**Upper limb rehabilitation table robot**

**Who needs it, and why**
- Stroke wards need to train both wrists together, with the sound hand leading the weak one.
- The patient sits at a wheeled table that supports both forearms and moves both hands in flexion and extension.
- One therapist sets it up, often for a wheelchair user.

**Training**
- Range: at least 60° of extension and 70° of flexion, at up to 150°/s.
- Force: 64 N at each palm.
- The therapist can limit the wrist torque. The lowest setting is 2 N m or less, and no setting exceeds 6 N m.
- The therapist can narrow the range for a stiff wrist, in steps of 15° or less.
- A software fault must not override either limit.
- An emergency stop is in reach on either side and stops both wrists.
- A hand can be freed at once with the power off.

**Table**
- Height: from 700 mm or lower to 800 mm or higher, set by one person.
- It carries 4 kg of arm on each side, and 500 N from someone leaning on the top.
- A wheelchair 650 mm wide fits between the supports.
- At the lowest setting, thighs have 560 mm of free height over the first 200 mm from the patient's edge.
- It passes a ward door 1,100 mm clear, and weighs 50 kg at most.

**Surroundings**
- 100 V mains, 150 W at most, standard detachable cord, IEC 60601-1.
- It is wiped down between patients. A spilled 200 ml cup must not reach the electrics.
- Hospital technicians repair it with hand tools and catalogue spares.

**Business**
- 20 a year.
- Build cost under €8,000.

# The design

**What the wrist asks for**

The palm's middle lies about 63 mm from the wrist, so 64 N there means 64 × 0.063 = 4.0 N m about the wrist. At 150°/s that is 4.0 × 2.62 = 10.5 W a hand. Torque and stiffness decide the drive, not power.

The worst table load is 500 N on a corner of the top. The columns stand 330 mm behind the far edge, so one column may see 165 N m.

**Two turntables under the hands**

A linear slide for each hand would move the forearm as well as the wrist. I put an upright axis under each wrist instead, with a grip 63 mm out on a 150 mm disc. The arm's weight then puts no torque on the drive, and no brake is needed. The axes stand 340 mm apart. A grip with its strap reaches about 117 mm from its axis, so the two cannot meet.

Each grip turns freely on a 12 mm stainless spindle. At mid-grip, 64 N acts 63.5 mm above the spindle's shoulder: 4.1 N m, or 24 MPa. The forearms lie in foam cradles held by hook-and-loop tape, so they can be set to the patient.

**Getting 4 N m into a shallow housing**

The frameless 50 mm motor gives 0.25 N m, so direct drive would take sixteen of them. A planetary gear would do, but the hand would feel its backlash at each reversal. I choose a size 14 strain wave set at 50 to 1. The motor could give 0.25 × 50 = 12.5 N m before losses, so the gear's rated 5.4 N m is the limit, above the 4.0 needed. At 180°/s the motor turns at 1,500 rpm.

A crossed roller bearing carries the turntable alone. The hand's 64 N acts about 122 mm above it, a tilting moment of 7.8 N m. On a 45 mm roller circle that is about 410 N of equivalent load (64 + 2 × 7.8 / 0.045), against 8.35 kN static.

**Limits that software cannot move**

A slip clutch would limit torque, but its setting drifts with wear. A sensor on the output would need a cable that turns. So the fixed gear ring hangs on four struts in the gear housing, and strain gauges on two of them read the reaction. Comparators switch both bridges off at 1.5, 2.5, 4 or 5.1 N m, chosen with a knob on the left wall of the electrics tray. The 4 N m click trips at about 64 N, so full force needs the last one.

Each strut is 2 mm thick, 4 mm wide and straight for 8 mm. At 5.4 N m it takes 5.4 / (4 × 0.037) = 36 N and bends to about 55 MPa where its corner radius starts. A runaway into the end stop is estimated at 20 N m, or about 200 MPa before the corner's stress rise. That is too near the yield of 6061, so this housing is 7075.

Two fixed pins under each disc meet rubber buffers at 62° of extension and 72° of flexion. A runaway presses the buffers in by an estimated 8°, so it ends at 70° and 80°; buffers standing at those angles would let it reach 78° and 88°. For a stiff wrist the therapist lifts the green cover and drops loose pins into holes 10° apart. The cover then keeps them in.

**A lift without a motor**

Electric columns would lift the top well, but they add two drives, their control and their cost. Two 140 N gas springs give 280 N against an estimated 277 N of lifted weight. One lever releases a rod lock on each column, and each lock holds 4 kN.

Plain sliding sleeves would be cheaper than rails. But the handle sits 375 mm from the columns, and a guide 125 mm long jams there once friction passes 125 / (2 × 375) = 0.17, which plain sleeves can reach. Profile rails with two ball carriages a side do not. A 340 mm rail covers 200 mm of travel, so the top runs from 650 to 850 mm.

With the corner load, each carriage takes 165 / 0.064 = 2.6 kN of its rated 11.4. The leg, 50 × 25 × 2 tube, sees about 50 MPa at its screw holes. The base rail, the same tube laid flat, takes about 600 N from the castor 0.3 m from the post: 180 N m, or 76 MPa. Stainless 304 yields at about 205.

**Room for a wheelchair**

The base is a U, open towards the patient. The upper frame has no crossbar under the forearms: its rear tube ends 255 mm from the patient's edge. The electrics hang beyond it in a tray 135 mm below the top.

The top is two 15 mm plywood boards. The main board can lift for service while the forearm shelf stays. The shelf spans 742 mm between the side beams; 500 N at its middle gives 10 MPa and about 7 mm of sag. I accept that sag for the sake of the thighs. At the patient's free edge the board twists as well, and its stress and sag there have to be worked out.

**Keeping a drink out of the drives**

A turned ring closes the well under each disc. Its rim stands 4 mm above the board, and a V-ring seals against the disc. What drips through the setting holes collects in a closed groove or runs off over the rim. Panel, buttons and rings are bedded in silicone.

**Making twenty a year**

Forty grips a year cannot pay for a mould, so they are printed in nylon powder. Frames are sawn and drilled 304 tube, TIG welded. Tray, mains guard and handle bracket are laser-cut and bent. Housings and hubs are turned and then drilled on the mill, so bearing seats come out of the lathe true. Boards and foam are routed.

Welded frames scatter, so the design takes it up: picked shims at the carriages, and slots in the shelf beams.

Rails, springs, locks, gears, motors, bearings, encoders, the touch panel and the medical power supply are bought from catalogues.

**Wiring**

No cable crosses a wrist axis. Each kind of lead has a plug that fits no other kind's socket. Each stop button has two contacts, one in each of two relay coils, and the relays feed the motors in series. Earth runs from the tray's stud to the supply, the mains guard and the frame. Two Bowden cables run from the lever to the locks.

**Putting it together, and back apart**

1. Weld base and upper frame, fit rails and carriages, lower the frame on and shim it.
2. Add springs and locks.
3. Build the actuators, hang them from the drive plate, and lay it in the frame.
4. Screw up the fitted-out tray and plug in from above.
5. Fit the main board, turntables, shelf, handle and cradles.

For service the turntables come off and the main board lifts on its cables' slack. Controller, supply and drives are then open from above.

**Check against the brief**

- Sound hand leading: not shown. The gear is stiff to turn backwards, so the leading drive must yield to its gauges while the other follows; that control has to be written and tried.
- Range: met, 62° of extension and 72° of flexion before the buffers touch; to be checked when a runaway has been tested.
- Speed: to be tested under load; the drive is laid out for 180°/s.
- Palm force: met, the last trip at 5.1 N m and the gear's rated 5.4 against 4.0.
- Torque limit: set at 1.5 to 5.1 N m; to be tested with weights.
- Software fault: the comparators act without the processor and the pins are solid steel, so neither limit depends on it; to be tested.
- Narrowed range: 10° steps met. The buffers give an estimated 3° in normal use and 8° in a runaway; to be tested. Each pin therefore touches 8° before the set angle, and a runaway ends there. The instructions give the set angles: 70° and 80°, less 10° for each hole.
- Emergency stop: one button each side, either cuts both motors; to be tested. The therapist reaches them 157 mm in from the side edges; for a patient with both hands strapped in, their place has to be tried.
- Freeing a hand: met with hook and loop, either tail of the hand strap pulls open; to be tried again with the press studs.
- Height: met, 650 to 850 mm.
- Arms, 4 kg each: met. With both on, the springs fall about 75 N short near the top, and the therapist lifts that.
- Leaning, 500 N: the frame holds by the sums above, with the shelf's sag; the shelf's free edge is still open. At a corner, though, one castor takes nearly all of it plus its share of the table, about 600 N. That would be the whole rating of a 60 kg castor, so all four are rated at 100 kg, or 980 N; to be tested. They are 100 mm high, and the posts are short enough to keep the table's height.
- Wheelchair: the width is met, 726 mm between the steel bands that go round the legs. Room for the feet is missed: the release cables hang in loops beyond the columns, where feet may touch them. Where guides can hold them clear without pulling on the locks has to be worked out, and tried over the whole lift.
- Thighs: met, 635 mm over 255 mm.
- Door: met, about 1,010 mm wide with the castors turned out, and 920 deep over the cable loops.
- Mass: first estimate 35 kg, nearer 40 by adding up the pieces; to be weighed.
- Mains: 100 V and a detachable C13 cord, met; power to be measured. The 24 V fuses total 4.5 A, or 107 W, about 126 W from the mains at 85% efficiency.
- IEC 60601-1: the supply complies; the whole table is to be tested.
- Wiping: missed. Metal, varnished boards, coated cradles and the straps' coated webbing wipe clean, which bare webbing would not; the hook and loop on the straps and under the cradles does not. Nor do the grips and their clips as printed, since the nylon is porous: they need a sealed finish. Press studs that still pull open must close the straps at several lengths, and pass the 3.5 mm slots of the hand straps' clips. Smooth clamps must hold the cradles wherever the patient needs them. Both have to be worked out, and their hold tested.
- Spill: missed at the mains connector. It stands about 12 mm out from under the board, where water off the far edge can drip onto it, so it needs a hood; then the table is to be tested with a full cup.
- Repair: partly met, with screwed joints and catalogue spares; the welded frames, the glued motors and gauges, and the upholstery need the workshop. The maker stocks actuators and cradles as complete spares, and a new actuator's torque trips are set and tested with weights before a patient uses it; whether the workshop may keep the frames is a question for the buyer.
- Cost: not costed; parts and hours must be added up against the €8,000. The hand lift, stock tube and absence of moulds serve it.
- Volume: met, with drilling jigs but no moulds or dies.

**Still to be drawn**

The model that follows lacks these changes.

- Holding up its release: cable guides, the straps' press studs, cradle clamps, the connector's hood and the sealed finish of grips and clips.
- Also holding it up, with nothing to draw yet: the control that lets the sound hand lead, the sums for the shelf's free edge, the costing, and the buyer's answer on the frames.

design.py (build123d, millimetres) builds the pieces and their assembly, and ends with product, the parts list, where each made piece names the folder of its shop programs. Its other words: bodies: what moves as one, the first standing still; joins: how the copies of a body hold; joints: a tree, each at 0 in the pose drawn; stops: copies that meet at the end of a range; couples: gears, screws, belts and cables; cables: drawn only; order: each copy with the way it comes from, and how far; show: about six seconds of the product at work; beside: lies by the product; carries: the load of its use; yearly: how many are made in a year; spec: the ratings, loads, sizes and flows of such a product; drives: what moves each axis; tools: tool points with their payload; unit: two parts of one bought reducer or screw. Part 1 of 4:

FILE: design.py
"""Bilateral wrist rehabilitation table robot: two servo turntables with upright grips in a wheeled desk on gas springs."""

import math

from build123d import *

# x runs across the desk and y towards the patient, whose right hand is at -x.

SIDES = (-1, 1)  # the patient's right, then left

# Stainless tube
WIDE_TUBE = (60, 30)
SLIM_TUBE = (50, 25)
TUBE_WALL = 1.5
SLIM_WALL = 2
TUBE_R = 3
VENT_D = 4  # lets the air out of a tube that is welded shut
PLUG_HEAD = 5
PLUG_DEEP = 17

# Base
BASE_Z = 128  # top of the rails
BASE_X = 442  # middle of rails and posts
BASE_FRONT = -315
BASE_REAR = 435
CAP_T = 2
RAIL_L = BASE_REAR - BASE_FRONT - CAP_T
RAIL_Y = BASE_REAR - RAIL_L / 2
BASE_CROSS_L = 2 * BASE_X - SLIM_TUBE[0]
CASTOR_YS = (-295, 400)
CASTOR_D = 75
CASTOR_W = 50
CASTOR_TREAD = 16
CASTOR_H = 100
CASTOR_TRAIL = 22
CASTOR_TURNS = (75, 60, 60, 90)  # right front, right rear, left front, left rear
BOSS_D = 20
BOSS_L = SLIM_TUBE[1] - SLIM_WALL  # it bears on both walls of the rail
BOSS_THREAD = 19
BOSS_COLLAR = (26, BASE_Z - SLIM_TUBE[1] - CASTOR_H)

# Columns
LIFT = (-70, 130)  # travel
COLUMN_Y = 30
POST_FRONT = COLUMN_Y - WIDE_TUBE[0] / 2
POST_TOP = 490
POST_L = POST_TOP - BASE_Z
GUIDE_L = 340  # size 15 profile rail
GUIDE_Z = 317
GUIDE_PITCH = 60
GUIDE_HOLES = 6
GUIDE_ZS = [GUIDE_Z + (k - (GUIDE_HOLES - 1) / 2) * GUIDE_PITCH for k in range(GUIDE_HOLES)]
GUIDE_SIZE = 15
GUIDE_SINK = 5.3
GUIDE_H = 28
NUT_BAR = (5, 15, 310)  # takes the rail's screws inside the post
CARRIAGE_L = 61.4
CARRIAGE_ZS = (255, 319)
CARRIAGE_HOLES = (26, 26)
CARRIAGE_THREAD = 5
CARRIAGE_SLEEVE = (8, 1.5, 22)  # leads a screw through the leg: diameter, wall, length
SHIM = (34, 38, 2)  # each is picked to the gap at its carriage, from 1.5 to 3 in steps of 0.1
LEG_X = BASE_X - WIDE_TUBE[1] / 2 - GUIDE_H - SHIM[2] - SLIM_TUBE[1] / 2
LEG_FRONT = COLUMN_Y - SLIM_TUBE[0] / 2
LEG_REAR = COLUMN_Y + SLIM_TUBE[0] / 2
LEG_BOTTOM = 235
BAR = 25  # square bar of head blocks and foot lugs
HEAD_L = 74
FINGER_GAP = 25  # left between head block and post at the lowest setting
HEAD_Z = POST_TOP + PLUG_HEAD + FINGER_GAP - LIFT[0] + BAR / 2
SPRING_X = 392
EYE_FACE = LEG_FRONT - BAR  # the eyes of springs and locks hang in front of this plane
SHOULDER_L = 10
EYE_Y = EYE_FACE - SHOULDER_L / 2
EYE_D = 16
EYE_END = 24
FOOT_PLATE = (86, 48, 4)
FOOT_X = 421
FOOT_SCREW_YS = (-38, -18)  # the second keeps the plate from turning
WELD_ROOM = 6  # the foot plate stays this far from the post and clears its weld
LUG_L = POST_FRONT - EYE_FACE
LUG_Z = BASE_Z + FOOT_PLATE[2] + BAR / 2
SPRING_TUBE = (22, 303)
SPRING_ROD = (10, 280)
LOCK_Z = 372  # its lever
LOCK_SHOULDER_L = 16  # the rod end floats 2 each way on it
LOCK_Y = EYE_FACE - LOCK_SHOULDER_L / 2
LOCK_SCREW_ZS = (325, 440)
LOCK_SLEEVE = (12, 2.5, WIDE_TUBE[0] - TUBE_WALL)
LOCK_TRUNNION = (12, 17)  # the lock swivels on it, to line up with its rod: diameter, height over the lever
LOCK_ARM = 24
LOCK_ANCHOR = 37  # end of the cable's seat, from the rod
LOCK_FLANGE_T = 10
LOCK_ROD_END = 215
ROD_END = (22, 9, 36, 16)  # M8 female: eye, its width, reach, thread
ROD_END_BALL = (15.88, 12)
LOCK_STUD = (14, 4, 3)  # the rod's thread: in the rod end, in the jam nut, below it
BAND_T = 3
BAND_H = 35
BAND_IN = 76  # from the post's middle to the inside of its web
BAND_SCREW_Z = 465
BAND_SCREW_PITCH = 14
BUFFER = (25, 20, 18)  # rubber, with an M6 stud: diameter, height, stud
STOP_T = 8
STOP_REACH = BASE_X - WIDE_TUBE[1] / 2 - LEG_X  # from the post to the buffer that the leg lands on
STOP_Z = LEG_BOTTOM - CAP_T + LIFT[0] - BUFFER[1]
STOP_LUG_L = 35  # behind the leg; its buffer meets a pad on the band
STOP_LUG_Z = POST_TOP - BAND_H - LIFT[1] - BUFFER[1]
STOP_PAD_L = 27

# Top
TOP_Z = 720
TOP_W = 900
TOP_D = 600
BOARD_T = 15
BOARD_R = 4
BOARD_EDGE = 1
SEAM = (48, 53)
MAIN_D = SEAM[0] + TOP_D / 2
MAIN_Y = SEAM[0] - MAIN_D / 2
SHELF_D = TOP_D / 2 - SEAM[1]
SHELF_Y = SEAM[1] + SHELF_D / 2
FRAME_TOP = TOP_Z - BOARD_T
FRAME_Z = FRAME_TOP - WIDE_TUBE[0] / 2
FRAME_BOTTOM = FRAME_TOP - WIDE_TUBE[0]
LEG_L = FRAME_BOTTOM - LEG_BOTTOM
BEAM_X = 386
BEAM_L = 576
CROSS_L = 2 * BEAM_X - WIDE_TUBE[1]
FRONT_Y = -283  # face of the front tube and of the tray
FRONT_TUBE_Y = FRONT_Y + WIDE_TUBE[1] / 2
SHELF_BEAM_X = BEAM_X + WIDE_TUBE[1]
SHELF_BEAM_L = 204
SHELF_BEAM_Y = (BEAM_L - SHELF_BEAM_L) / 2
SHELF_BOLT_PITCH = 148
SHELF_SCREW_PITCH = 92
SHELF_SLOT = 10.5  # across each shelf beam; the slots take up 5 either way in the welded frame's width
SLEEVE = (12, 1.5, WIDE_TUBE[1] - TUBE_WALL)  # keeps a bolt from crushing its tube: diameter, wall, length
SLEEVE_PLAY = 0.2
SLEEVE_HOLE = SLEEVE[0] + SLEEVE_PLAY
ACCESS_D = 12  # a screw goes in here, and bears on the tube's other wall
INSERT_PILOT = (8, 11.5)
WOOD_PILOT = (2, 11)
RIVET_NUT = (7, 9, 12, 6.5)  # M5 with a countersunk head: hole, head, length, start of the thread
FRONT_SCREW_XS = (-340, -125, 125, 340)
REAR_SCREWS = [(s * FRONT_SCREW_XS[-1], -10) for s in SIDES]
BOARD_SCREWS = [(x, FRONT_TUBE_Y) for x in FRONT_SCREW_XS] + REAR_SCREWS
FRONT_HOLE = (-290, 681)  # a plugged hole in the front tube's face: x, z
CABLE_CLIP_XS = (-100, -58)  # their screws go through the front tube
CABLE_CLIP_Z = 659
CABLE_CLIP = (4, 10, 1, 9)  # cable, width, thickness, from screw to cable
CLIP_SLEEVE = (*CARRIAGE_SLEEVE[:2], SLEEVE[2])  # round each of these screws

# Drive plate
PLATE = (740, 110, 8)
PLATE_Y = -42
PLATE_Z = FRAME_TOP - PLATE[2]
PLATE_WINDOWS = [(0, 180), (-278, 96), (278, 96)]  # x, length
PLATE_WINDOW_W = 70
LEDGE = (20, 90, 10)
LEDGE_X = (CROSS_L - LEDGE[0]) / 2
LEDGE_PITCH = 60
BEARER = (20, 20)  # tube under the plate, beside each actuator
BEARER_X = 105
BEARER_L = COLUMN_Y - FRONT_TUBE_Y - WIDE_TUBE[1]
BEARER_Y = (COLUMN_Y + FRONT_TUBE_Y) / 2

# Wrist axes
AXIS_X = 170
AXIS_Y = -35
FLEXION = 67  # both wrists, from straight ahead
WRIST_RANGE = (-62, 72)  # extension and flexion at which the fixed pins touch the buffers; a runaway ends 8 further, at 70 and 80
DISC_D = 150
DISC_GAP = 5
DISC_T = 6
DISC_Z = TOP_Z + DISC_GAP
GREEN_T = 5
GRIP_R = 63
WELL_D = 114
READER_POCKET = (44, 85, 11.5)  # width, reach from the axis, depth
PIN_R = 46  # circle of the disc's pins
DISC_PIN = (6, 18)
PIN_SPREAD = 17  # degrees from the disc's rear to each of its two fixed pins
PIN_PRESS = 0.03
WRIST_BUFFER = (18, 10)  # NBR of 80 Shore A, about 70 N/mm under a pin: 8 N m when the wrist meets it at 180 degrees a second, 20 in a runaway
PIN_TOUCH = math.degrees(2 * math.asin((WRIST_BUFFER[0] + DISC_PIN[0]) / 4 / PIN_R))  # between a pin and the buffer that it meets
# The therapist narrows each end of the range with a loose pin, dropped into a row of holes beside the disc's own pins
SETTING_STEP = 10  # degrees
SETTING_COUNT = 11  # either end can be set to stop short of straight ahead
SETTING_PARK = 7  # two holes between the fixed pins, where the loose ones meet nothing
SETTING_MOUTH = DISC_PIN[0] + 0.6
SETTING_PIN = (DISC_PIN[0] - 0.05, DISC_PIN[1])
SETTING_HEAD = (9, 2.5)
COVER_GROOVE = (10, 3)  # the green cover keeps the pins' heads down

# Spill ring, with z from the top of the board: it closes the well under each disc, and carries the buffers
SPILL_FLANGE = (144, 2)  # bedded in silicone
SPILL_SCREW_R = 66.5
SPILL_BODY = WELL_D - 0.4
SPILL_TOP = DISC_GAP - 1  # higher than a puddle stands
SPILL_BOTTOM = -10
SPILL_BORE = 53
SPILL_RELIEF = (67, 50, -4)  # clears the encoder by 1: diameter over its ring, width over its reader, height of the roof
V_RING = (60, 5, 7)  # V-60A; its lip runs on the disc's underside, inside the setting holes: collar, section, fitted height
V_RING_Z = DISC_GAP - V_RING[2]
MOAT_D = 84  # round the collar
PIN_TRACK = (10, -8)  # the pins run in this closed groove, which catches what drips through the setting holes: width, height of its floor
BUFFER_SEAT = WRIST_BUFFER[0] + 0.2

# Actuator, with z from the drive plate's underside
SPIGOT = (74, 3)
MOUNT_FLANGE = (96, 10)
MOUNT_R = 43
CASE_D = 78
CASE_BORE = 37
CAGE = (70, -23, -34)  # four struts carry the gear's reaction, and bend under it: bore, from, to
STRUT_W = 2  # 580 microstrain under the gauges at 5.4 N m
STRUT_R = 1.5
CAGE_H = CAGE[1] - CAGE[2]
CAGE_Z = (CAGE[1] + CAGE[2]) / 2
GAUGE = (3.4, 0.3, 7.6)
BOOT = (21, 1)  # rubber band over the cage: width, thickness
BOOT_HOLE = (2, 30)  # a gauge's lead leaves here: diameter, degrees from the front
CASE_END = -44.5
BEARING = (20, 70, 12)  # crossed roller bearing
BEARING_Z = -13
INNER_R = 14
OUTER_R = 28.5
BEARING_SINK = 3.3
RING_SEAT_D = 36  # touches the inner ring only
SPLINE = (50, 6)  # strain wave set, size 14
SPLINE_R = 22
SPLINE_Z = -41.5
CUP_L = 18.5
CUP_Z = SPLINE_Z + CUP_L
CUP_BOSS = (23, 11, 3)
CUP_R = 8.5
WAVE_HUB = (14.6, 6, 10)
WAVE_SET_Z = SPLINE_Z - 8
SET_ANGLES = (0, 90)  # the two set screws of a hub
RATIO = 50
CLAMP_T = 2
SINK = (6, 3.5)  # counterbore of an M3 cap screw
HUB_D = 40
HUB_SHOULDER = (46, PLATE[2])
HUB_TOP = DISC_Z - PLATE_Z
HUB_PILOT = (12, DISC_T + 2)  # centres the turntable and its cover
DOWEL = (4, 10)
DOWEL_SLOT = (5, DOWEL[0] + 0.03)  # radial, in the turntable: the pilot alone centres it, and the dowel only clocks it: length, width
MOTOR_D = 62
MOTOR_FLANGE_T = 8
MOTOR_FLANGE_R = 35
MOTOR_END = -89.5
STATOR = (50, 35, 8)
STATOR_Z = -68.5
WINDING_H = 4
ROTOR = (33.8, 26, 12)
ROTOR_Z = STATOR_Z + (ROTOR[2] - STATOR[2]) / 2
BALL_BEARING = (8, 19, 6)  # 698
JOURNAL_D = BALL_BEARING[0] + 0.005  # k5
SEAL = (8, 14, 4)  # lip seal under the gear's grease
SEAL_TRACK = SEAL[0] - 0.02  # the bearing passes over it without scoring it
ORING = (51, 1.5)
ORING_SEAT = (54.2, 1.15)
UPPER_BEARING_Z = -63
LOWER_BEARING_Z = -93.5
SHAFT_END = -97.5
MAGNET = (6, 3)
MOTOR_CABLE_Z = MOTOR_END + 6
MOTOR_GROMMET = (4.5, 7, 6)  # cable, hole, length
SENSOR_GROMMET = (3.5, 5, 9)
COVER_T = 7
COVER_R = 28
ENCODER_CAP = (9, 44, 7)  # height, bore, depth
COVER_Z = MOTOR_END - COVER_T
SENSOR_CABLE_Z = COVER_Z - 3
RING = (63.7, 10, 50, 18)  # encoder ring: rim, its height, hub, overall height
READER = (25, 35, 10)
READER_FACE = RING[0] / 2 + 0.2
READER_SCREWS = (40, 28)  # into the gear housing: ahead of the axis, pitch
READER_DOWELS = (42.5, 12)  # these set the reader's air gap
READER_DOWEL = (3, 20)
READER_DOWEL_DEEP = 6
READER_CLEAR = 4  # the plate's holes touch neither screws nor dowels
SLIP = 0.02  # play of a pilot, off the shaft
LEAD_IN = 0.5

# Grip
FOOT_D = 20
FOOT_H = 18
FOOT_FLATS = (17, 8)
SPINDLE = (12, 85)
GRIP_ROWS = [(0, 15, 14), (15, 15, 14), (38, 16, 14.5), (60, 17.5, 15), (82, 16, 14), (98, 15, 13.5), (110, 17.5, 16.5), (118, 19.5, 18.5), (124, 17, 16), (127, 12, 11.5)]  # height, half length, half width
GRIP_H = GRIP_ROWS[-1][0]
GRIP_PLAY = 0.5
GRIP_WELL = 16
GRIP_TURNS = (-10, 55)  # the hand straps, from radial
HORN = (40, 22, 8)  # reach, width, height
HAND_ROOM = 105  # between the horns
HORN_ZS = (0, HAND_ROOM + 2 * HORN[2])  # where the clips lie
HAND_STRAP_W = 30
HAND_TAIL = 38  # hook and loop, closed on the strap
HAND_TAIL_SLOPE = 30
HAND_PILE = 0.5
CLIP = (18, 27, 6)
CLIP_X = 29
CLIP_BAR_X = 48.5  # the strap turns round this bar
CLIP_SLOT = (3.5, HAND_STRAP_W + 1.5)
CLIP_CHEEK = 4
CLIP_LIP = (2, 0.2)  # each side of the horn: size, play
CLIP_SINK = (6.2, 2.5)
WEB_T = 1.5

# Cradles
CRADLE = (220, 165, 103)
CRADLE_X = 185
CRADLE_Y = 172.5
CRADLE_R = 10
SHOULDER_R = 14
TROUGH = (80, 40)  # width, height of its floor
SKIN_T = 1
CRADLE_END = 15  # depth of the cover's end panels
TURN_UNDER = 20
STAPLE = (12.8, 8, 0.65, 0.95)  # type 80: crown, leg, thickness and width of the wire
STAPLE_IN = 8  # from the cradle's edge
STAPLE_PITCH = 45
CRADLE_BOARD_T = 18
TAPE_T = 1
LOOP_TAPE_T = 2
HOOK_TAPE = (636, 50)
LOOP_TAPE = (175, 35)
LOOP_TAPE_PITCH = 98
TAPE_PITCH = 113
CRADLE_Z = TOP_Z + TAPE_T + LOOP_TAPE_T
STRAP_W = 50
STRAP_YS = (-36, 46)
STRAP_SLOPES = (15, 28)
STRAP_CROWN = 45
STRAP_TAIL = 45
LOOP_WIRE = 3
LOOP_ZS = (70, 87)
FOLD_R = 2.5  # middle of the webbing round the wire
LOOP_X = CRADLE[0] / 2 + WEB_T / 2 + FOLD_R
TAB_LEGS = (55, 25)

# Panel and stop buttons
PANEL_Y = -208
BEZEL = (165, 125, 8)
BEZEL_R = 4
BEZEL_LIP = 2
WINDOW = (114, 86)
DISPLAY = (127, 100, 10)  # 5.6 inch touch module
DISPLAY_BOX = (100, 60, 18)
DISPLAY_POCKET = (DISPLAY[0] + 0.6, DISPLAY[1] + 0.6)
DISPLAY_OPENING = (108, 68)
POCKET_R = 4
GASKET_T = 3
GASKET_GAP = 2  # what the bezel squeezes it to
DISPLAY_Z = TOP_Z + BEZEL[2] - BEZEL_LIP - GASKET_GAP - DISPLAY[2]
BEZEL_SCREWS = (148, 70)
BUTTON_X = 293
BUTTON_Y = -236
BUTTON_PLATE = (66, 44, 2)
BUTTON_HOLE = 22.3  # IEC 60947 push button
BUTTON_SCREW_PITCH = 55
BUTTON_OPENING = (41, 33)
BUTTON_Z = TOP_Z + BUTTON_PLATE[2]

# Tray
TRAY_T = 1.5
TRAY_W = 724
TRAY_REAR = 20
TRAY_Z = 585
TRAY_D = TRAY_REAR - FRONT_Y
TRAY_Y = FRONT_Y + TRAY_D / 2
TRAY_H = FRAME_BOTTOM - TRAY_Z
TRAY_FLOOR = TRAY_Z + TRAY_T
TRAY_FLANGE_X = 398
TRAY_NOTCH = (370, -45)  # clears the leg and the gas spring
TRAY_SCREW_YS = (-250, -155, -60)
TRAY_HOLE = 6.6  # M5, with room for the welded frame's scatter
CORNER = (15, 1.5, 38)  # riveted angle in each front corner: legs, wall, length
CORNER_Z = 611
CORNER_RIVET = (8, 617)  # from the angle's heel, height
RIVET_D = 3
EDGE_BREAK = 0.3  # on the cut edges of tray and cover that a hand or a knee meets
SERVICE = (365, 52)
SERVICE_R = 3
SERVICE_X = -162.5
SERVICE_Z = 618
SERVICE_SCREWS = (162.5, 36)
SERVICE_WINDOW = (136, 30)
AIR_SLOT = (40, 4)
AIR_PITCH = 10
AIR_COUNT = 9
AIR_XS = (-280, 85)
AIR_Y = -230
SWITCH_X = 235
SWITCH_CUT = (22, 19.2)
INLET_X = 318
INLET_CUT = (27.5, 32)  # IEC 60320 C14 with two fuses
INLET_SCREW_PITCH = 40
MAINS_Z = 612
SUPPLY = (159, 97, 30)
SUPPLY_AT = (205, -160)
SUPPLY_HOLES = (117, 77)
EARTH_AT = (335, -198)
EARTH_PAD = 16  # left bare of anodising round the stud
FRAME_EARTH_X = 340
GUARD_T = 1  # sheet between the mains wiring and the wooden top
GUARD_X = 205
GUARD_YS = (-279, -175)
GUARD_Z = 634
GUARD_LIP = 22
GUARD_NOTCHES = ((-212, 619), (355, -263))  # y and z clear of the power supply, x and y clear of the corner angle
GUARD_SCREWS = [(y, 621) for y in (-245, -190)]
GUARD_EARTH_AT = (318, -200)
SELECTOR_AT = (-107, 615)  # the therapist sets the torque trip here, in the left wall: y, z
SELECTOR_WAYS = 4
SELECTOR_STEP = 30  # degrees
SELECTOR_BODY = (26, 14.5, 6)  # diameter, depth, length of the lugs
SELECTOR_BUSH = (10, 8)  # M10 x 0.75
SELECTOR_SHAFT = (6, 20)
SELECTOR_FLAT = 1.5  # from the axis
SELECTOR_PEG = (10.5, 2.8)  # from the axis, diameter
SELECTOR_HOLES = [(0, SELECTOR_BUSH[0] + 0.2), (SELECTOR_PEG[0], SELECTOR_PEG[1] + 0.3)]  # below the axis, diameter
DIAL = (40, 1)
DIAL_TICK = (12, 3, 0.3)  # from the axis, length of the first, width and depth; each next one is 1 longer
KNOB = (20, 16, 13)  # diameter, height, depth of its bore
KNOB_Z = SELECTOR_SHAFT[1] + 0.5 - KNOB[2]
KNOB_SCREW = (5, 6)  # length, height in the knob
RESISTOR = (50, 29, 16)  # takes the braking energy, and gives it to the tray's front wall
RESISTOR_AT = (144, 611)
RESISTOR_HOLES = (39.7, 21.4)
RESISTOR_FOOT = 2.5
PCB = (200, 120, 1.6)
PCB_Y = -150
PCB_Z = TRAY_Z + 10
PCB_HOLES = (94, 108)  # three along x, two along y
PCB_HOLE_D = 3.2
VH, XH, PH = (3.96, 8.5, 9.5), (2.5, 5.8, 7), (2, 4.5, 6)  # JST connectors: pitch, width, height
POWER_SOCKET = (80, -51, 0)  # on the board: x, y, turn
BRAKE_SOCKET = (14, -53, 0)
PANEL_SOCKET = (-78, -53, 0)
LIMIT_SOCKET = (45, 53, 0)
MOTOR_SOCKETS = [(s * 92, 6, 90) for s in SIDES]
SENSOR_SOCKETS = [(s * 93, 34, 90) for s in SIDES]
BUTTON_SOCKETS = [(s * 93, -30, 90) for s in SIDES]
ENCODER_SOCKETS = [(s * 72, 53, 0) for s in SIDES]
GAUGE_SOCKETS = [(s * 22, 53, 0) for s in SIDES]
# Each kind of lead has a plug that fits no other kind's socket: family, ways, places
CONNECTORS = {"Power": (VH, 2, [POWER_SOCKET]), "Motor": (VH, 3, MOTOR_SOCKETS), "Brake": (XH, 2, [BRAKE_SOCKET]), "Signal": (XH, 4, BUTTON_SOCKETS), "Data": (XH, 6, SENSOR_SOCKETS),
              "Encoder": (XH, 8, ENCODER_SOCKETS), "Panel": (PH, 4, [PANEL_SOCKET]), "Gauge": (PH, 6, GAUGE_SOCKETS), "Limit": (PH, 8, [LIMIT_SOCKET])}

# Handle
HANDLE_X = 270
HANDLE_W = 190
HANDLE_Z = 662
HANDLE_H = 25
HANDLE_T = 4
HANDLE_CORNER = 10
HANDLE_REACH = 62
HANDLE_D = 22.2  # bicycle handlebar, for the lever's clamp
HANDLE_BAR_L = HANDLE_W - 2 * HANDLE_T
HANDLE_SCREW_PITCH = 65
HANDLE_BACKING = (160, 5, 30)  # takes the screws inside the front tube
BACKING_Z = FRAME_BOTTOM + TUBE_R + HANDLE_BACKING[2] / 2
LEVER_X = 215
LEVER_TILT = 25
LEVER_PIVOT = (10, -24)
LEVER_CABLE = (-30, 3, -42)  # the two adjusters: end, either side, height
LEVER_EARS = (14, 19.5)  # width, height of the clamp's screw
LEVER_SWING = 30  # draws 9.9 of wire; a lock is open after 6.3

# Fasteners
PITCH = {3: 0.5, 4: 0.7, 5: 0.8, 6: 1, 8: 1.25, 10: 1.5}
CLEAR = {3: 3.4, 4: 4.5, 5: 5.5, 6: 6.6, 8: 9}
FLATS = {3: 5.5, 4: 7, 5: 8, 6: 10, 8: 13}
KEY = {3: 2.5, 4: 3, 5: 4, 6: 5, 8: 6}
FLAT_HEAD = 2.24  # ISO 10642 head, in diameters

ON = (Align.CENTER, Align.CENTER, Align.MIN)
UNDER = (Align.CENTER, Align.CENTER, Align.MAX)
BELOW, FRONT, REAR = Rot(180, 0, 0), Rot(90, 0, 0), Rot(-90, 0, 0)  # the side on which a screw's head lies


def beside(side):
    return Rot(0, 90 * side, 0)


def polar(radius, angle):
    return radius * math.cos(math.radians(angle)), radius * math.sin(math.radians(angle))


def circle_of(radius, count, start=0):
    return [polar(radius, start + 360 * k / count) for k in range(count)]


def grid_of(dx, dy, nx=2, ny=2):
    return [((i - (nx - 1) / 2) * dx, (j - (ny - 1) / 2) * dy) for i in range(nx) for j in range(ny)]


def chamfered(profile):
    """The corners of a turned section, given as (diameter, z) or (diameter, z, chamfer), as (radius, z)."""
    plain, points = [Vector(p[0] / 2, p[1]) for p in profile], []
    for k, (corner, given) in enumerate(zip(plain, profile)):
        if len(given) == 2:
            points.append(corner)
        else:
            points += [corner + (plain[j % len(plain)] - corner).normalized() * given[2] for j in (k - 1, k + 1)]
    return [(p.X, p.Y) for p in points]


def turned(profile):
    with BuildPart(mode=Mode.PRIVATE) as body:
        with BuildSketch(Plane.XZ):
            Polygon(*chamfered(profile), align=None)
        revolve(axis=Axis.Z)
    return body.part


def drilled(d, depth):
    """A blind hole below z = 0, with the drill's point."""
    return turned([(0, 0), (d, 0), (d, -depth), (0, -depth - 0.3 * d)])


def tapped(d, depth):
    """A blind thread below z = 0, drilled three pitches deeper."""
    core, end = d - PITCH[d], depth + 3 * PITCH[d]
    return turned([(0, 0), (d, 0), (d, -depth), (core, -depth), (core, -end), (0, -end - 0.3 * core)])


def tube_section(wide, high, wall=TUBE_WALL):
    with BuildSketch(mode=Mode.PRIVATE) as section:
        RectangleRounded(wide, high, TUBE_R)
        RectangleRounded(wide - 2 * wall, high - 2 * wall, TUBE_R - wall, mode=Mode.SUBTRACT)
    return section.sketch


def rivet_nut_hole():
    """Through one wall of a tube, below z = 0."""
    d, head = RIVET_NUT[:2]
    return turned([(0, 0), (head, 0), (d, (d - head) / 2), (d, -2 * TUBE_WALL), (0, -2 * TUBE_WALL)])


def folded(start, heading, runs, thickness):
    """The section of a strip whose middle starts at a point; runs are (straight, bend to the left, radius), the last a straight alone."""
    here, edges = Vector(*start), []
    across = lambda way: Vector(*polar(thickness / 2, way + 90))
    edges.append(Edge.make_line(here - across(heading), here + across(heading)))
    for straight, *bend in runs:
        there = here + Vector(*polar(straight, heading))
        edges += [Edge.make_line(here + across(heading) * s, there + across(heading) * s) for s in SIDES]
        here = there
        if bend:
            angle, radius = bend
            square = math.copysign(90, angle)
            centre = here + Vector(*polar(radius, heading + square))
            ways = [heading + angle * part for part in (0, 0.5, 1)]
            spots = [centre - Vector(*polar(radius, way + square)) for way in ways]
            edges += [Edge.make_three_point_arc(*(p + across(way) * s for p, way in zip(spots, ways))) for s in SIDES]
            here, heading = spots[-1], ways[-1]
    edges.append(Edge.make_line(here - across(heading), here + across(heading)))
    return Face(Wire.combine(edges)[0])


# ---------------------------------------------------------------- base


FOOT_NUTS = [Pos(0, y - RAIL_Y, SLIM_TUBE[1] / 2) for y in FOOT_SCREW_YS]


def make_base_rail():
    with BuildPart() as rail:
        with BuildSketch(Plane.XZ):
            add(tube_section(*SLIM_TUBE, SLIM_WALL))
        extrude(amount=RAIL_L / 2, both=True)
        with Locations(*[(0, y - RAIL_Y, -SLIM_TUBE[1] / 2) for y in CASTOR_YS]):
            Hole(BOSS_D / 2 + 0.125, 2 * SLIM_WALL)
        with Locations(*FOOT_NUTS):
            add(rivet_nut_hole(), mode=Mode.SUBTRACT)
    return rail.part


def make_base_cross_rail():
    with BuildPart() as rail:
        with BuildSketch(Plane.YZ):
            add(tube_section(*SLIM_TUBE, SLIM_WALL))
        extrude(amount=BASE_CROSS_L / 2, both=True)
        with Locations((0, 0, -SLIM_TUBE[1] / 2)):
            Hole(VENT_D / 2, 2 * SLIM_WALL)
    return rail.part


def make_rail_cap():
    with BuildPart() as cap:
        with BuildSketch():
            RectangleRounded(*SLIM_TUBE, TUBE_R)
        extrude(amount=CAP_T)
    return cap.part


BOSS_TOP = BOSS_COLLAR[1] + BOSS_L
BOSS_CORE = 10 - PITCH[10]
BOSS_PROFILE = [
    (10, 0, 0.5), (BOSS_COLLAR[0], 0, 0.5), BOSS_COLLAR, (BOSS_D, BOSS_COLLAR[1]), (BOSS_D, BOSS_TOP, 1), (BOSS_CORE, BOSS_TOP, 0.5), (BOSS_CORE, BOSS_THREAD), (10, BOSS_THREAD)]


def make_castor_boss():
    with BuildPart() as boss:  # M10 for the castor's stem
        add(turned(BOSS_PROFILE))
    return boss.part


BAND_NUTS = [Pos(s * BAND_SCREW_PITCH / 2, 0, BAND_SCREW_Z - BASE_Z) * face * Pos(0, 0, WIDE_TUBE[0] / 2) for face in (FRONT, REAR) for s in SIDES]


def post(lock_side):
    with BuildPart() as column:  # stands on z = 0, the guide rail on its +x face
        with BuildSketch():
            add(tube_section(*WIDE_TUBE[::-1]))
        extrude(amount=POST_L)
        with Locations(*[Pos(WIDE_TUBE[1] / 2, 0, z - BASE_Z) * beside(1) for z in GUIDE_ZS]):
            Hole(CLEAR[4] / 2, 2 * TUBE_WALL)
        with Locations(*[Pos(0, 0, z - BASE_Z) * (FRONT if lock_side > 0 else REAR) * Pos(0, 0, WIDE_TUBE[0] / 2) for z in LOCK_SCREW_ZS]):
            CounterBoreHole(CLEAR[6] / 2, (LOCK_SLEEVE[0] + SLEEVE_PLAY) / 2, 2 * TUBE_WALL)
        with Locations(*BAND_NUTS):
            add(rivet_nut_hole(), mode=Mode.SUBTRACT)
    return column.part


def make_right_post():
    return post(-1)


def make_left_post():
    return post(1)


def make_nut_bar():
    with BuildPart() as bar:
        Box(*NUT_BAR)
        with Locations(*[Pos(0, 0, z - GUIDE_Z) * beside(1) for z in GUIDE_ZS]):
            Hole(2)  # M4
    return bar.part


def make_foot_plate():
    middle, rear = BASE_X - FOOT_X, FOOT_PLATE[1] / 2  # of the post, and its front face
    with BuildPart() as plate:
        with BuildSketch() as plan:
            Rectangle(*FOOT_PLATE[:2])
            with Locations((middle - WIDE_TUBE[1] / 2 - WELD_ROOM, rear - WELD_ROOM)):
                Rectangle(*FOOT_PLATE[:2], align=(Align.MIN, Align.MIN), mode=Mode.SUBTRACT)
            fillet(plan.vertices(), 2)
            with Locations(*[(middle, rear + y - POST_FRONT) for y in FOOT_SCREW_YS]):
                Circle(CLEAR[5] / 2, mode=Mode.SUBTRACT)
        extrude(amount=FOOT_PLATE[2])
    return plate.part


def make_stop_block():
    root, tip = WIDE_TUBE[0] / 2 - TUBE_R, STOP_REACH + BUFFER[0] / 2
    with BuildPart() as block:  # the post's face is x = 0, the buffer stands on z = 0
        with BuildSketch() as plan:
            Polygon((0, -root), (tip, -BUFFER[0] / 2), (tip, BUFFER[0] / 2), (0, root), align=None)
            fillet(plan.vertices().group_by(Axis.X)[-1], 8)
        extrude(amount=-STOP_T)
        with Locations((STOP_REACH, 0)):
            Hole(3)  # M6
    return block.part


def make_stop_pad():
    with BuildPart() as pad:
        Box(BUFFER[0], STOP_PAD_L, STOP_T, align=ON)
    return pad.part


def make_foot_lug():
    with BuildPart() as lug:
        Box(BAR, LUG_L, BAR)
        with Locations(FRONT):
            Hole(3)  # M6
    return lug.part


BAND_R = 2.5 * BAND_T  # middle of the flat bar
BAND_LEG = WIDE_TUBE[1] / 2 + BAND_IN + BAND_T / 2 - BAND_R
BAND_START = (-WIDE_TUBE[1] / 2, -(WIDE_TUBE[0] + BAND_T) / 2)
BAND_RUNS = [(BAND_LEG, 90, BAND_R), (WIDE_TUBE[0] + BAND_T - 2 * BAND_R, 90, BAND_R), (BAND_LEG,)]


def make_guide_band():
    with BuildPart() as band:  # goes round the leg, and carries the upper stop
        with BuildSketch():
            add(folded(BAND_START, 0, BAND_RUNS, BAND_T))
        extrude(amount=BAND_H, dir=(0, 0, -1))
        with Locations(Pos(0, 0, BAND_SCREW_Z - POST_TOP) * FRONT):
            with GridLocations(BAND_SCREW_PITCH, 0, 2, 1):
                Hole(CLEAR[5] / 2)
    return band.part


# ---------------------------------------------------------------- lifted frame


def make_leg():
    with BuildPart() as leg:  # the carriages lie on its -x face
        with BuildSketch():
            add(tube_section(*SLIM_TUBE[::-1], SLIM_WALL))
        extrude(amount=LEG_L)
        with Locations(*[Pos(SLIM_TUBE[1] / 2, 0, z - LEG_BOTTOM) * beside(1) for z in CARRIAGE_ZS]):
            with GridLocations(*CARRIAGE_HOLES, 2, 2):
                CounterBoreHole(CLEAR[4] / 2, (CARRIAGE_SLEEVE[0] + SLEEVE_PLAY) / 2, 2 * SLIM_WALL)
    return leg.part


def make_carriage_shim():
    with BuildPart() as shim:  # its slots open to +y, so that it slides in past the loose screws
        with BuildSketch():
            RectangleRounded(SHIM[1], SHIM[0], 1)
            with Locations((0, CARRIAGE_HOLES[1] / 2)):
                with GridLocations(CARRIAGE_HOLES[0], 0, 2, 1):
                    SlotCenterToCenter(2 * CARRIAGE_HOLES[1], CLEAR[4], rotation=90, mode=Mode.SUBTRACT)
        extrude(amount=SHIM[2])
    return shim.part


def make_head_block():
    with BuildPart() as block:
        Box(HEAD_L, BAR, BAR)
        with Locations(FRONT):
            with GridLocations(BASE_X - SPRING_X, 0, 2, 1):
                Hole(3)  # M6
    return block.part


def make_stop_lug():
    with BuildPart() as lug:  # the buffer stands at the origin
        with Locations((0, BUFFER[0] / 2)):
            Box(BUFFER[0], STOP_LUG_L, STOP_T, align=(Align.CENTER, Align.MAX, Align.MAX))
        Hole(3)  # M6
    return lug.part


TRAY_NUTS = [Pos(0, y, -WIDE_TUBE[0] / 2) * BELOW for y in TRAY_SCREW_YS]


def make_right_beam():
    with BuildPart() as beam:  # the shelf beam lies on its -x face
        with BuildSketch(Plane.XZ):
            add(tube_section(*WIDE_TUBE[::-1]))
        extrude(amount=BEAM_L / 2, both=True)
        with Locations(Pos(WIDE_TUBE[1] / 2, SHELF_BEAM_Y, 0) * beside(1)):
            with GridLocations(0, SHELF_BOLT_PITCH, 1, 2):
                CounterBoreHole(CLEAR[8] / 2, SLEEVE_HOLE / 2, 2 * TUBE_WALL)
        with Locations(*TRAY_NUTS):
            add(rivet_nut_hole(), mode=Mode.SUBTRACT)
    return beam.part


def make_left_beam():
    with BuildPart() as beam:
        add(mirror(make_right_beam(), Plane.YZ, mode=Mode.PRIVATE))
    return beam.part


def sleeve(d, wall, length):
    with BuildPart() as tube:
        Cylinder(d / 2, length, align=ON)
        Hole(d / 2 - wall)
    return tube.part


def make_sleeve():
    return sleeve(*SLEEVE)


def make_carriage_sleeve():
    return sleeve(*CARRIAGE_SLEEVE)


def make_lock_sleeve():
    return sleeve(*LOCK_SLEEVE)


def make_clip_sleeve():
    return sleeve(*CLIP_SLEEVE)


def make_shelf_beam():
    with BuildPart() as beam:
        with BuildSketch(Plane.XZ):
            add(tube_section(*WIDE_TUBE[::-1]))
        extrude(amount=SHELF_BEAM_L / 2, both=True)
        with Locations(Pos(WIDE_TUBE[1] / 2, 0, 0) * beside(1)):
            with GridLocations(0, SHELF_BOLT_PITCH, 1, 2):
                CounterBoreHole(CLEAR[8] / 2, SLEEVE_HOLE / 2, 2 * TUBE_WALL)
        with Locations(Pos(0, 0, -WIDE_TUBE[0] / 2) * BELOW):
            with GridLocations(0, SHELF_SCREW_PITCH, 1, 2):
                Hole(ACCESS_D / 2, 2 * TUBE_WALL)
        with BuildSketch(Plane.XY.offset(WIDE_TUBE[0] / 2)):
            with GridLocations(0, SHELF_SCREW_PITCH, 1, 2):
                SlotOverall(SHELF_SLOT, CLEAR[5])
        extrude(amount=-TUBE_WALL, mode=Mode.SUBTRACT)
    return beam.part


def make_rear_tube():
    with BuildPart() as tube:
        with BuildSketch(Plane.YZ):
            add(tube_section(*WIDE_TUBE[::-1]))
        extrude(amount=CROSS_L / 2, both=True)
        with Locations((0, 0, -WIDE_TUBE[0] / 2)):
            Hole(VENT_D / 2, 2 * TUBE_WALL)
    return tube.part


HANDLE_SCREWS = grid_of(HANDLE_SCREW_PITCH, 0, 3, 1)
BOARD_NUTS = [Pos(x, 0, WIDE_TUBE[0] / 2) for x in FRONT_SCREW_XS]
FRONT_HOLE_PLACE = Pos(FRONT_HOLE[0], -WIDE_TUBE[1] / 2, FRONT_HOLE[1] - FRAME_Z) * FRONT


def make_front_tube():
    with BuildPart() as tube:
        with BuildSketch(Plane.YZ):
            add(tube_section(*WIDE_TUBE[::-1]))
        extrude(amount=CROSS_L / 2, both=True)
        with Locations(*BOARD_NUTS):
            add(rivet_nut_hole(), mode=Mode.SUBTRACT)
        with Locations(FRONT_HOLE_PLACE):
            Hole(ACCESS_D / 2, 2 * TUBE_WALL)
        with Locations(Pos(HANDLE_X, -WIDE_TUBE[1] / 2, HANDLE_Z - FRAME_Z) * FRONT):
            with Locations(*HANDLE_SCREWS):
                Hole(CLEAR[5] / 2, 2 * TUBE_WALL)
        with Locations(*[Pos(x, WIDE_TUBE[1] / 2, CABLE_CLIP_Z - FRAME_Z) * REAR for x in CABLE_CLIP_XS]):
            CounterBoreHole(CLEAR[4] / 2, (CLIP_SLEEVE[0] + SLEEVE_PLAY) / 2, 2 * TUBE_WALL)
    return tube.part


def make_handle_backing():
    with BuildPart() as backing:
        Box(*HANDLE_BACKING)
        with Locations(Pos(0, 0, HANDLE_Z - BACKING_Z) * FRONT):
            with Locations(*HANDLE_SCREWS):
                Hole(2.5)  # M5
    return backing.part


BEARER_NUT = Pos(0, PLATE_Y - BEARER_Y, BEARER[1] / 2)


def make_bearer():
    with BuildPart() as bearer:
        with BuildSketch(Plane.XZ):
            add(tube_section(*BEARER))
        extrude(amount=BEARER_L / 2, both=True)
        with Locations(BEARER_NUT):
            add(rivet_nut_hole(), mode=Mode.SUBTRACT)
        with Locations((0, 0, -BEARER[1] / 2)):
            Hole(VENT_D / 2, 2 * TUBE_WALL)
    return bearer.part


def make_ledge():
    with BuildPart() as ledge:
        Box(*LEDGE)
        with GridLocations(0, LEDGE_PITCH, 1, 2):
            Hole(3)  # M6
    return ledge.part


AXES = [(s * AXIS_X, AXIS_Y) for s in SIDES]
MOUNT_HOLES = circle_of(MOUNT_R, 4, 45)
READER_HOLES, READER_DOWEL_HOLES = ([(s * pitch / 2, -ahead) for s in SIDES] for ahead, pitch in (READER_SCREWS, READER_DOWELS))
LEDGE_HOLES = grid_of(2 * LEDGE_X, LEDGE_PITCH)
BEARER_HOLES = grid_of(2 * BEARER_X, 0, 2, 1)


def make_drive_plate():
    with BuildPart() as plate:  # its top on z = 0
        with BuildSketch():
            RectangleRounded(*PLATE[:2], 5)
            for x, length in PLATE_WINDOWS:
                with Locations((x, 0)):
                    RectangleRounded(length, PLATE_WINDOW_W, 10, mode=Mode.SUBTRACT)
        extrude(amount=-PLATE[2])
        with Locations(*LEDGE_HOLES):
            CounterSinkHole(CLEAR[6] / 2, FLAT_HEAD * 3, counter_sink_angle=90)
        with Locations(*BEARER_HOLES):
            CounterSinkHole(CLEAR[5] / 2, FLAT_HEAD * 2.5, counter_sink_angle=90)
        with Locations((0, -PLATE_Y)):
            with Locations(*REAR_SCREWS):
                Hole(2.5)  # M5
            with Locations(*AXES):
                Hole(SPIGOT[0] / 2 + 0.15)
                with Locations(*MOUNT_HOLES):
                    CounterSinkHole(CLEAR[4] / 2, FLAT_HEAD * 2, counter_sink_angle=90)
                with Locations(*READER_HOLES, *READER_DOWEL_HOLES):
                    Hole(READER_CLEAR / 2)
    return plate.part


BUTTONS = [(s * BUTTON_X, BUTTON_Y) for s in SIDES]
SPILL_TURNS = [-s * sum(WRIST_RANGE) / 2 for s in SIDES]  # each spill ring is turned to the middle of its wrist's range
SPILL_HOLES = circle_of(SPILL_SCREW_R, 4, 45)
SPILL_PILOTS = [(x + dx, y + dy) for (x, y), turn in zip(AXES, SPILL_TURNS) for dx, dy in circle_of(SPILL_SCREW_R, 4, 45 + turn)]


def make_main_board():
    with BuildPart() as board:  # its top on z = 0, with the desk's x and y
        with BuildSketch():
            with Locations((0, MAIN_Y)):
                RectangleRounded(TOP_W, MAIN_D, BOARD_R)
        extrude(amount=-BOARD_T)
        chamfer(board.faces().sort_by(Axis.Z)[-1].edges(), BOARD_EDGE)
        with BuildSketch():
            with Locations(*AXES):
                Circle(WELL_D / 2)
            with Locations(*BUTTONS):
                RectangleRounded(*BUTTON_OPENING, POCKET_R)
            with Locations((0, PANEL_Y)):
                RectangleRounded(*DISPLAY_OPENING, POCKET_R)
        extrude(amount=-BOARD_T, mode=Mode.SUBTRACT)
        with BuildSketch():
            with Locations((0, PANEL_Y)):
                RectangleRounded(*DISPLAY_POCKET, POCKET_R)
        extrude(amount=DISPLAY_Z - TOP_Z, mode=Mode.SUBTRACT)
        with BuildSketch(Plane.XY.offset(-BOARD_T)):
            with Locations(*AXES):
                RectangleRounded(*READER_POCKET[:2], POCKET_R, align=(Align.CENTER, Align.MAX))
        extrude(amount=READER_POCKET[2], mode=Mode.SUBTRACT)
        with Locations(*BOARD_SCREWS):
            CounterSinkHole(CLEAR[5] / 2, FLAT_HEAD * 2.5, counter_sink_angle=90)
        with Locations((0, PANEL_Y)):
            with GridLocations(*BEZEL_SCREWS, 2, 2):
                Hole(CLEAR[3] / 2)
        with Locations(*BUTTONS):
            with GridLocations(BUTTON_SCREW_PITCH, 0, 2, 1):
                add(drilled(*WOOD_PILOT), mode=Mode.SUBTRACT)
        with Locations(*SPILL_PILOTS):
            add(drilled(*WOOD_PILOT), mode=Mode.SUBTRACT)
    return board.part


SHELF_SCREWS = [(x, SHELF_BEAM_Y + y) for x, y in grid_of(2 * SHELF_BEAM_X, SHELF_SCREW_PITCH)]


def make_shelf_board():
    with BuildPart() as board:
        with BuildSketch():
            RectangleRounded(TOP_W, SHELF_D, BOARD_R)
        extrude(amount=-BOARD_T)
        chamfer(board.faces().sort_by(Axis.Z)[-1].edges(), BOARD_EDGE)
        with Locations(*[(x, y - SHELF_Y, -BOARD_T) for x, y in SHELF_SCREWS]):
            Hole(INSERT_PILOT[0] / 2, INSERT_PILOT[1])
    return board.part


TRAY_R = 1.5 * TRAY_T  # middle of the sheet
TRAY_FLAT = (TRAY_W - 4 * TRAY_T, TRAY_D - 4 * TRAY_T)  # the floor between the bends
TRAY_END_START = ((TRAY_T - TRAY_D) / 2, TRAY_H)
TRAY_END_RUNS = [(TRAY_H - 2 * TRAY_T, 90, TRAY_R), (TRAY_FLAT[1], 90, TRAY_R), (TRAY_H - 2 * TRAY_T,)]
TRAY_LIP = TRAY_FLANGE_X - TRAY_W / 2 - TRAY_T
TRAY_SIDE_START = (-TRAY_FLANGE_X, TRAY_H - TRAY_T / 2)
TRAY_SIDE_RUNS = [(TRAY_LIP, -90, TRAY_R), (TRAY_H - 4 * TRAY_T, 90, TRAY_R), (TRAY_FLAT[0], 90, TRAY_R), (TRAY_H - 4 * TRAY_T, -90, TRAY_R), (TRAY_LIP,)]
LIP_BREAK = 26  # a lip's front end is broken as far as the cutter comes to the wall
TRAY_CORNER_H = TRAY_H - 2 * TRAY_T  # up to the lips' bends, one flat across each corner breaks the ends of both walls
TRAY_CORNERS = [Pos(x, y) * Rot(0, 0, math.copysign(45 if x > 0 else 135, y)) for x, y in grid_of(TRAY_W - 2 * TRAY_T - EDGE_BREAK, TRAY_D - 2 * TRAY_T - EDGE_BREAK)]  # +x points outward
SERVICE_HOLES = grid_of(*SERVICE_SCREWS, 3, 2)
PCB_SCREWS = grid_of(*PCB_HOLES, 3, 2)
CLINCH = {3: (4.2, 6.3, 1.5), 4: (5.4, 7.9, 2)}  # self-clinching nuts: hole, body, its height
STANDOFF_HOLE, STUD_HOLE, RIVET_HOLE = 4.2, 4, RIVET_D + 0.1
TRAY_INSIDE = (TRAY_W / 2 - TRAY_T, FRONT_Y + TRAY_T)  # the left front corner
RESISTOR_SCREWS = [(s * RESISTOR_HOLES[0] / 2, -s * RESISTOR_HOLES[1] / 2) for s in SIDES]  # seen from inside the tray


def tray_floor_holes():
    """With the desk's x and y."""
    with BuildSketch(mode=Mode.PRIVATE) as holes:
        with Locations(*[(x, AIR_Y) for x in AIR_XS]):
            with GridLocations(AIR_PITCH, 0, AIR_COUNT, 1):
                SlotOverall(*AIR_SLOT, rotation=90)
        with Locations(*[(x, PCB_Y + y) for x, y in PCB_SCREWS]):
            Circle(STANDOFF_HOLE / 2)
        with Locations(SUPPLY_AT):
            with GridLocations(*SUPPLY_HOLES, 2, 2):
                Circle(CLEAR[3] / 2)
        with Locations(EARTH_AT):
            Circle(STUD_HOLE / 2)
    return holes.sketch

def tray_front_holes():
    """With the desk's x, and the height above the tray's underside."""
    with BuildSketch(mode=Mode.PRIVATE) as holes:
        with Locations((SERVICE_X, SERVICE_Z - TRAY_Z)):
            with GridLocations(SERVICE_SCREWS[0], 0, 2, 1):
                RectangleRounded(*SERVICE_WINDOW, 4)
            with Locations(*SERVICE_HOLES):
                Circle(CLINCH[4][0] / 2)
        with Locations((SWITCH_X, MAINS_Z - TRAY_Z)):
            Rectangle(*SWITCH_CUT)
        with Locations((INLET_X, MAINS_Z - TRAY_Z)):
            RectangleRounded(*INLET_CUT, 2)
            with GridLocations(INLET_SCREW_PITCH, 0, 2, 1):
                Circle(CLEAR[3] / 2)
        with Locations((RESISTOR_AT[0], RESISTOR_AT[1] - TRAY_Z)):
            with Locations(*[(x, -y) for x, y in RESISTOR_SCREWS]):
                Circle(CLINCH[3][0] / 2)
        with Locations(*[(s * (TRAY_INSIDE[0] - CORNER_RIVET[0]), CORNER_RIVET[1] - TRAY_Z) for s in SIDES]):
            Circle(RIVET_HOLE / 2)
    return holes.sketch


def tray_side_holes(side):
    """Each is the desk's y, the height above the tray's underside, and a diameter."""
    left = [(y, z - TRAY_Z, CLEAR[4]) for y, z in GUARD_SCREWS] + [(SELECTOR_AT[0], SELECTOR_AT[1] - below - TRAY_Z, d) for below, d in SELECTOR_HOLES]
    return [(TRAY_INSIDE[1] + CORNER_RIVET[0], CORNER_RIVET[1] - TRAY_Z, RIVET_HOLE)] + (left if side > 0 else [])


def tray_rear_holes():
    with BuildSketch(mode=Mode.PRIVATE) as holes:  # warm air leaves here
        with Locations((0, TRAY_H - AIR_SLOT[0] / 2 - 8)):
            with GridLocations(AIR_PITCH, 0, 2 * AIR_COUNT, 1):
                SlotOverall(*AIR_SLOT, rotation=90)
    return holes.sketch


def make_tray():
    with BuildPart() as tray:  # its underside on z = 0
        with BuildSketch(Plane.XZ):
            add(folded(TRAY_SIDE_START, 0, TRAY_SIDE_RUNS, TRAY_T))
        extrude(amount=TRAY_FLAT[1] / 2, both=True)
        with BuildSketch(Plane.YZ):
            add(folded(TRAY_END_START, -90, TRAY_END_RUNS, TRAY_T))
        extrude(amount=TRAY_FLAT[0] / 2, both=True)
        with Locations(*[(s * (TRAY_NOTCH[0] + TRAY_LIP / 2), TRAY_NOTCH[1] - TRAY_Y, TRAY_H) for s in SIDES]):
            Box(TRAY_LIP, TRAY_D, 4 * TRAY_T, align=(Align.CENTER, Align.MIN, Align.CENTER), mode=Mode.SUBTRACT)
        with Locations(*[(s * BEAM_X, y - TRAY_Y, TRAY_H) for s in SIDES for y in TRAY_SCREW_YS]):
            Hole(TRAY_HOLE / 2, 2 * TRAY_T)
        for s in SIDES:
            for y, z, d in tray_side_holes(s):
                with Locations(Pos(s * TRAY_W / 2, y - TRAY_Y, z) * beside(s)):
                    Hole(d / 2, 2 * TRAY_T)
        extrude(Pos(0, -TRAY_Y) * tray_floor_holes(), amount=2 * TRAY_T, both=True, mode=Mode.SUBTRACT)
        extrude(Plane.XZ.offset(TRAY_D / 2) * tray_front_holes(), amount=2 * TRAY_T, both=True, mode=Mode.SUBTRACT)
        extrude(Plane.XZ.offset(-TRAY_D / 2) * tray_rear_holes(), amount=2 * TRAY_T, both=True, mode=Mode.SUBTRACT)
        lips = [edge for lip in tray.faces().filter_by(Axis.Z).filter_by_position(Axis.Z, TRAY_H - TRAY_T - 0.1, TRAY_H - TRAY_T + 0.1)
                for edge in lip.outer_wire().edges().sort_by(Axis.Y)[1:] if abs(edge.center().X) > TRAY_NOTCH[0] - 0.1]
        rim = tray.edges().filter_by(Axis.X).group_by(Axis.Y)[0].sort_by(Axis.Z)[-1]
        slots = [edge for wire in tray.faces().sort_by(Axis.Z)[0].inner_wires() if wire.length > AIR_SLOT[0] for edge in wire.edges()]
        chamfer([*lips, rim, *slots], EDGE_BREAK)
        with Locations(*[Pos(s * TRAY_FLANGE_X, -TRAY_FLAT[1] / 2, TRAY_H - TRAY_T) * Rot(45, 0, 0) for s in SIDES]):
            Box(2 * LIP_BREAK, EDGE_BREAK * math.sqrt(2), EDGE_BREAK * math.sqrt(2), mode=Mode.SUBTRACT)
        with Locations(*TRAY_CORNERS):
            Box(TRAY_T, 8 * TRAY_T, TRAY_CORNER_H, align=(Align.MIN, Align.CENTER, Align.MIN), mode=Mode.SUBTRACT)
    return tray.part


def make_corner_angle():
    leg, wall, length = CORNER
    with BuildPart() as angle:  # its heel is the z axis, and its rivets lie on z = 0
        with BuildSketch(Plane.XY.offset(CORNER_Z - CORNER_RIVET[1])):
            Polygon((0, 0), (leg, 0), (leg, wall), (wall, wall), (wall, leg), (0, leg), align=None)
        extrude(amount=length / 2, both=True)
        with Locations(Pos(CORNER_RIVET[0], 0) * FRONT, Pos(0, CORNER_RIVET[0]) * beside(-1)):
            Hole(RIVET_HOLE / 2)
    return angle.part


GUARD_R = 1.5 * GUARD_T  # middle of the sheet
GUARD_D = GUARD_YS[1] - GUARD_YS[0]
GUARD_Y = sum(GUARD_YS) / 2
GUARD_START = (GUARD_X + GUARD_T / 2, TRAY_FLOOR)
GUARD_RUNS = [(GUARD_Z - TRAY_FLOOR - 2 * GUARD_T, -90, GUARD_R), (TRAY_INSIDE[0] - GUARD_X - 4 * GUARD_T, -90, GUARD_R), (GUARD_LIP - 2 * GUARD_T,)]


def make_mains_guard():
    (supply_y, supply_z), (corner_x, corner_y) = GUARD_NOTCHES
    with BuildPart() as guard:  # with the desk's x and z
        with BuildSketch(Plane.XZ):
            add(folded(GUARD_START, 90, GUARD_RUNS, GUARD_T))
        extrude(amount=GUARD_D / 2, both=True)
        with Locations((GUARD_X, supply_y - GUARD_Y, supply_z)):
            Box(4 * GUARD_T, GUARD_D, TRAY_H, align=(Align.CENTER, Align.MIN, Align.MAX), mode=Mode.SUBTRACT)
        with Locations((corner_x, corner_y - GUARD_Y, GUARD_Z)):
            Box(GUARD_LIP, GUARD_D, TRAY_H, align=(Align.MIN, Align.MAX, Align.CENTER), mode=Mode.SUBTRACT)
        with Locations(*[Pos(TRAY_INSIDE[0], y - GUARD_Y, z) * beside(1) for y, z in GUARD_SCREWS]):
            Hole(CLINCH[4][0] / 2, 2 * GUARD_T)
        with Locations((GUARD_EARTH_AT[0], GUARD_EARTH_AT[1] - GUARD_Y, GUARD_Z)):
            Hole(STUD_HOLE / 2, 2 * GUARD_T)
    return guard.part


SELECTOR_TURN = SELECTOR_STEP * (SELECTOR_WAYS - 1)
DIAL_TICKS = [(180 + SELECTOR_TURN / 2 - SELECTOR_STEP * k, DIAL_TICK[1] + k) for k in range(SELECTOR_WAYS)]  # angle, length


def make_dial():
    with BuildPart() as dial:  # +x points down; the selector's peg clocks it, and the trip rises clockwise
        Cylinder(DIAL[0] / 2, DIAL[1], align=ON)
        for below, d in SELECTOR_HOLES:
            with Locations((below, 0)):
                Hole(d / 2)
        for angle, length in DIAL_TICKS:
            with Locations(Rot(0, 0, angle) * Pos(DIAL_TICK[0], 0, DIAL[1])):
                Box(length, DIAL_TICK[2], DIAL_TICK[2], align=(Align.MIN, Align.CENTER, Align.MAX), mode=Mode.SUBTRACT)
    return dial.part


def make_service_cover():
    with BuildPart() as cover:
        with BuildSketch():
            RectangleRounded(*SERVICE, SERVICE_R)
            with Locations(*SERVICE_HOLES):
                Circle(CLEAR[4] / 2, mode=Mode.SUBTRACT)
        extrude(amount=TRAY_T)
        chamfer(cover.faces().sort_by(Axis.Z)[-1].outer_wire().edges(), EDGE_BREAK)
    return cover.part


HANDLE_R = 1.75 * HANDLE_T  # middle of the sheet
HANDLE_ARM = HANDLE_REACH + HANDLE_H / 2 - HANDLE_R - HANDLE_T / 2
HANDLE_START = ((HANDLE_T - HANDLE_W) / 2, -HANDLE_REACH - HANDLE_H / 2)
HANDLE_RUNS = [(HANDLE_ARM, -90, HANDLE_R), (HANDLE_W - HANDLE_T - 2 * HANDLE_R, -90, HANDLE_R), (HANDLE_ARM,)]


def make_handle_bracket():
    with BuildPart() as bracket:  # its back on y = 0
        with BuildSketch():
            add(folded(HANDLE_START, 90, HANDLE_RUNS, HANDLE_T))
        extrude(amount=HANDLE_H / 2, both=True)
        fillet(bracket.edges().filter_by(Axis.X).group_by(Axis.Y)[0], HANDLE_CORNER)
        with Locations(Pos(0, -HANDLE_REACH, 0) * beside(1)):
            Hole(CLEAR[6] / 2)
        with Locations(FRONT):
            with Locations(*HANDLE_SCREWS):
                Hole(CLEAR[5] / 2)
    return bracket.part


BAR_THREAD = 14
HANDLE_PROFILE = [(0, 0), (HANDLE_D, 0, 0.5), (HANDLE_D, HANDLE_BAR_L, 0.5), (0, HANDLE_BAR_L)]


def make_handle_bar():
    with BuildPart() as bar:
        add(turned(HANDLE_PROFILE))
        with Locations(BELOW, (0, 0, HANDLE_BAR_L)):
            add(tapped(6, BAR_THREAD), mode=Mode.SUBTRACT)
    return bar.part


BEZEL_THREAD = 5
BEZEL_CHAMFER = 1.5


def make_bezel():
    with BuildPart() as bezel:
        with BuildSketch():
            RectangleRounded(*BEZEL[:2], BEZEL_R)
            RectangleRounded(*WINDOW, POCKET_R, mode=Mode.SUBTRACT)
        extrude(amount=BEZEL[2])
        chamfer(bezel.faces().sort_by(Axis.Z)[-1].edges(), BEZEL_CHAMFER)
        with BuildSketch():
            RectangleRounded(*DISPLAY_POCKET, POCKET_R)
        extrude(amount=BEZEL[2] - BEZEL_LIP, mode=Mode.SUBTRACT)
        with Locations(BELOW):
            with GridLocations(*BEZEL_SCREWS, 2, 2):
                add(tapped(3, BEZEL_THREAD), mode=Mode.SUBTRACT)
    return bezel.part


def make_panel_gasket():
    with BuildPart() as gasket:
        with BuildSketch():
            RectangleRounded(*DISPLAY[:2], POCKET_R)
            RectangleRounded(WINDOW[0] + 1, WINDOW[1] + 1, POCKET_R, mode=Mode.SUBTRACT)
        extrude(amount=GASKET_T)
    return gasket.part


def make_button_plate():
    with BuildPart() as plate:
        with BuildSketch():
            RectangleRounded(*BUTTON_PLATE[:2], 2)
            Circle(BUTTON_HOLE / 2, mode=Mode.SUBTRACT)
        extrude(amount=BUTTON_PLATE[2])
        with Locations((0, 0, BUTTON_PLATE[2])):
            with GridLocations(BUTTON_SCREW_PITCH, 0, 2, 1):
                CounterSinkHole(CLEAR[3] / 2, 3, counter_sink_angle=90)
    return plate.part
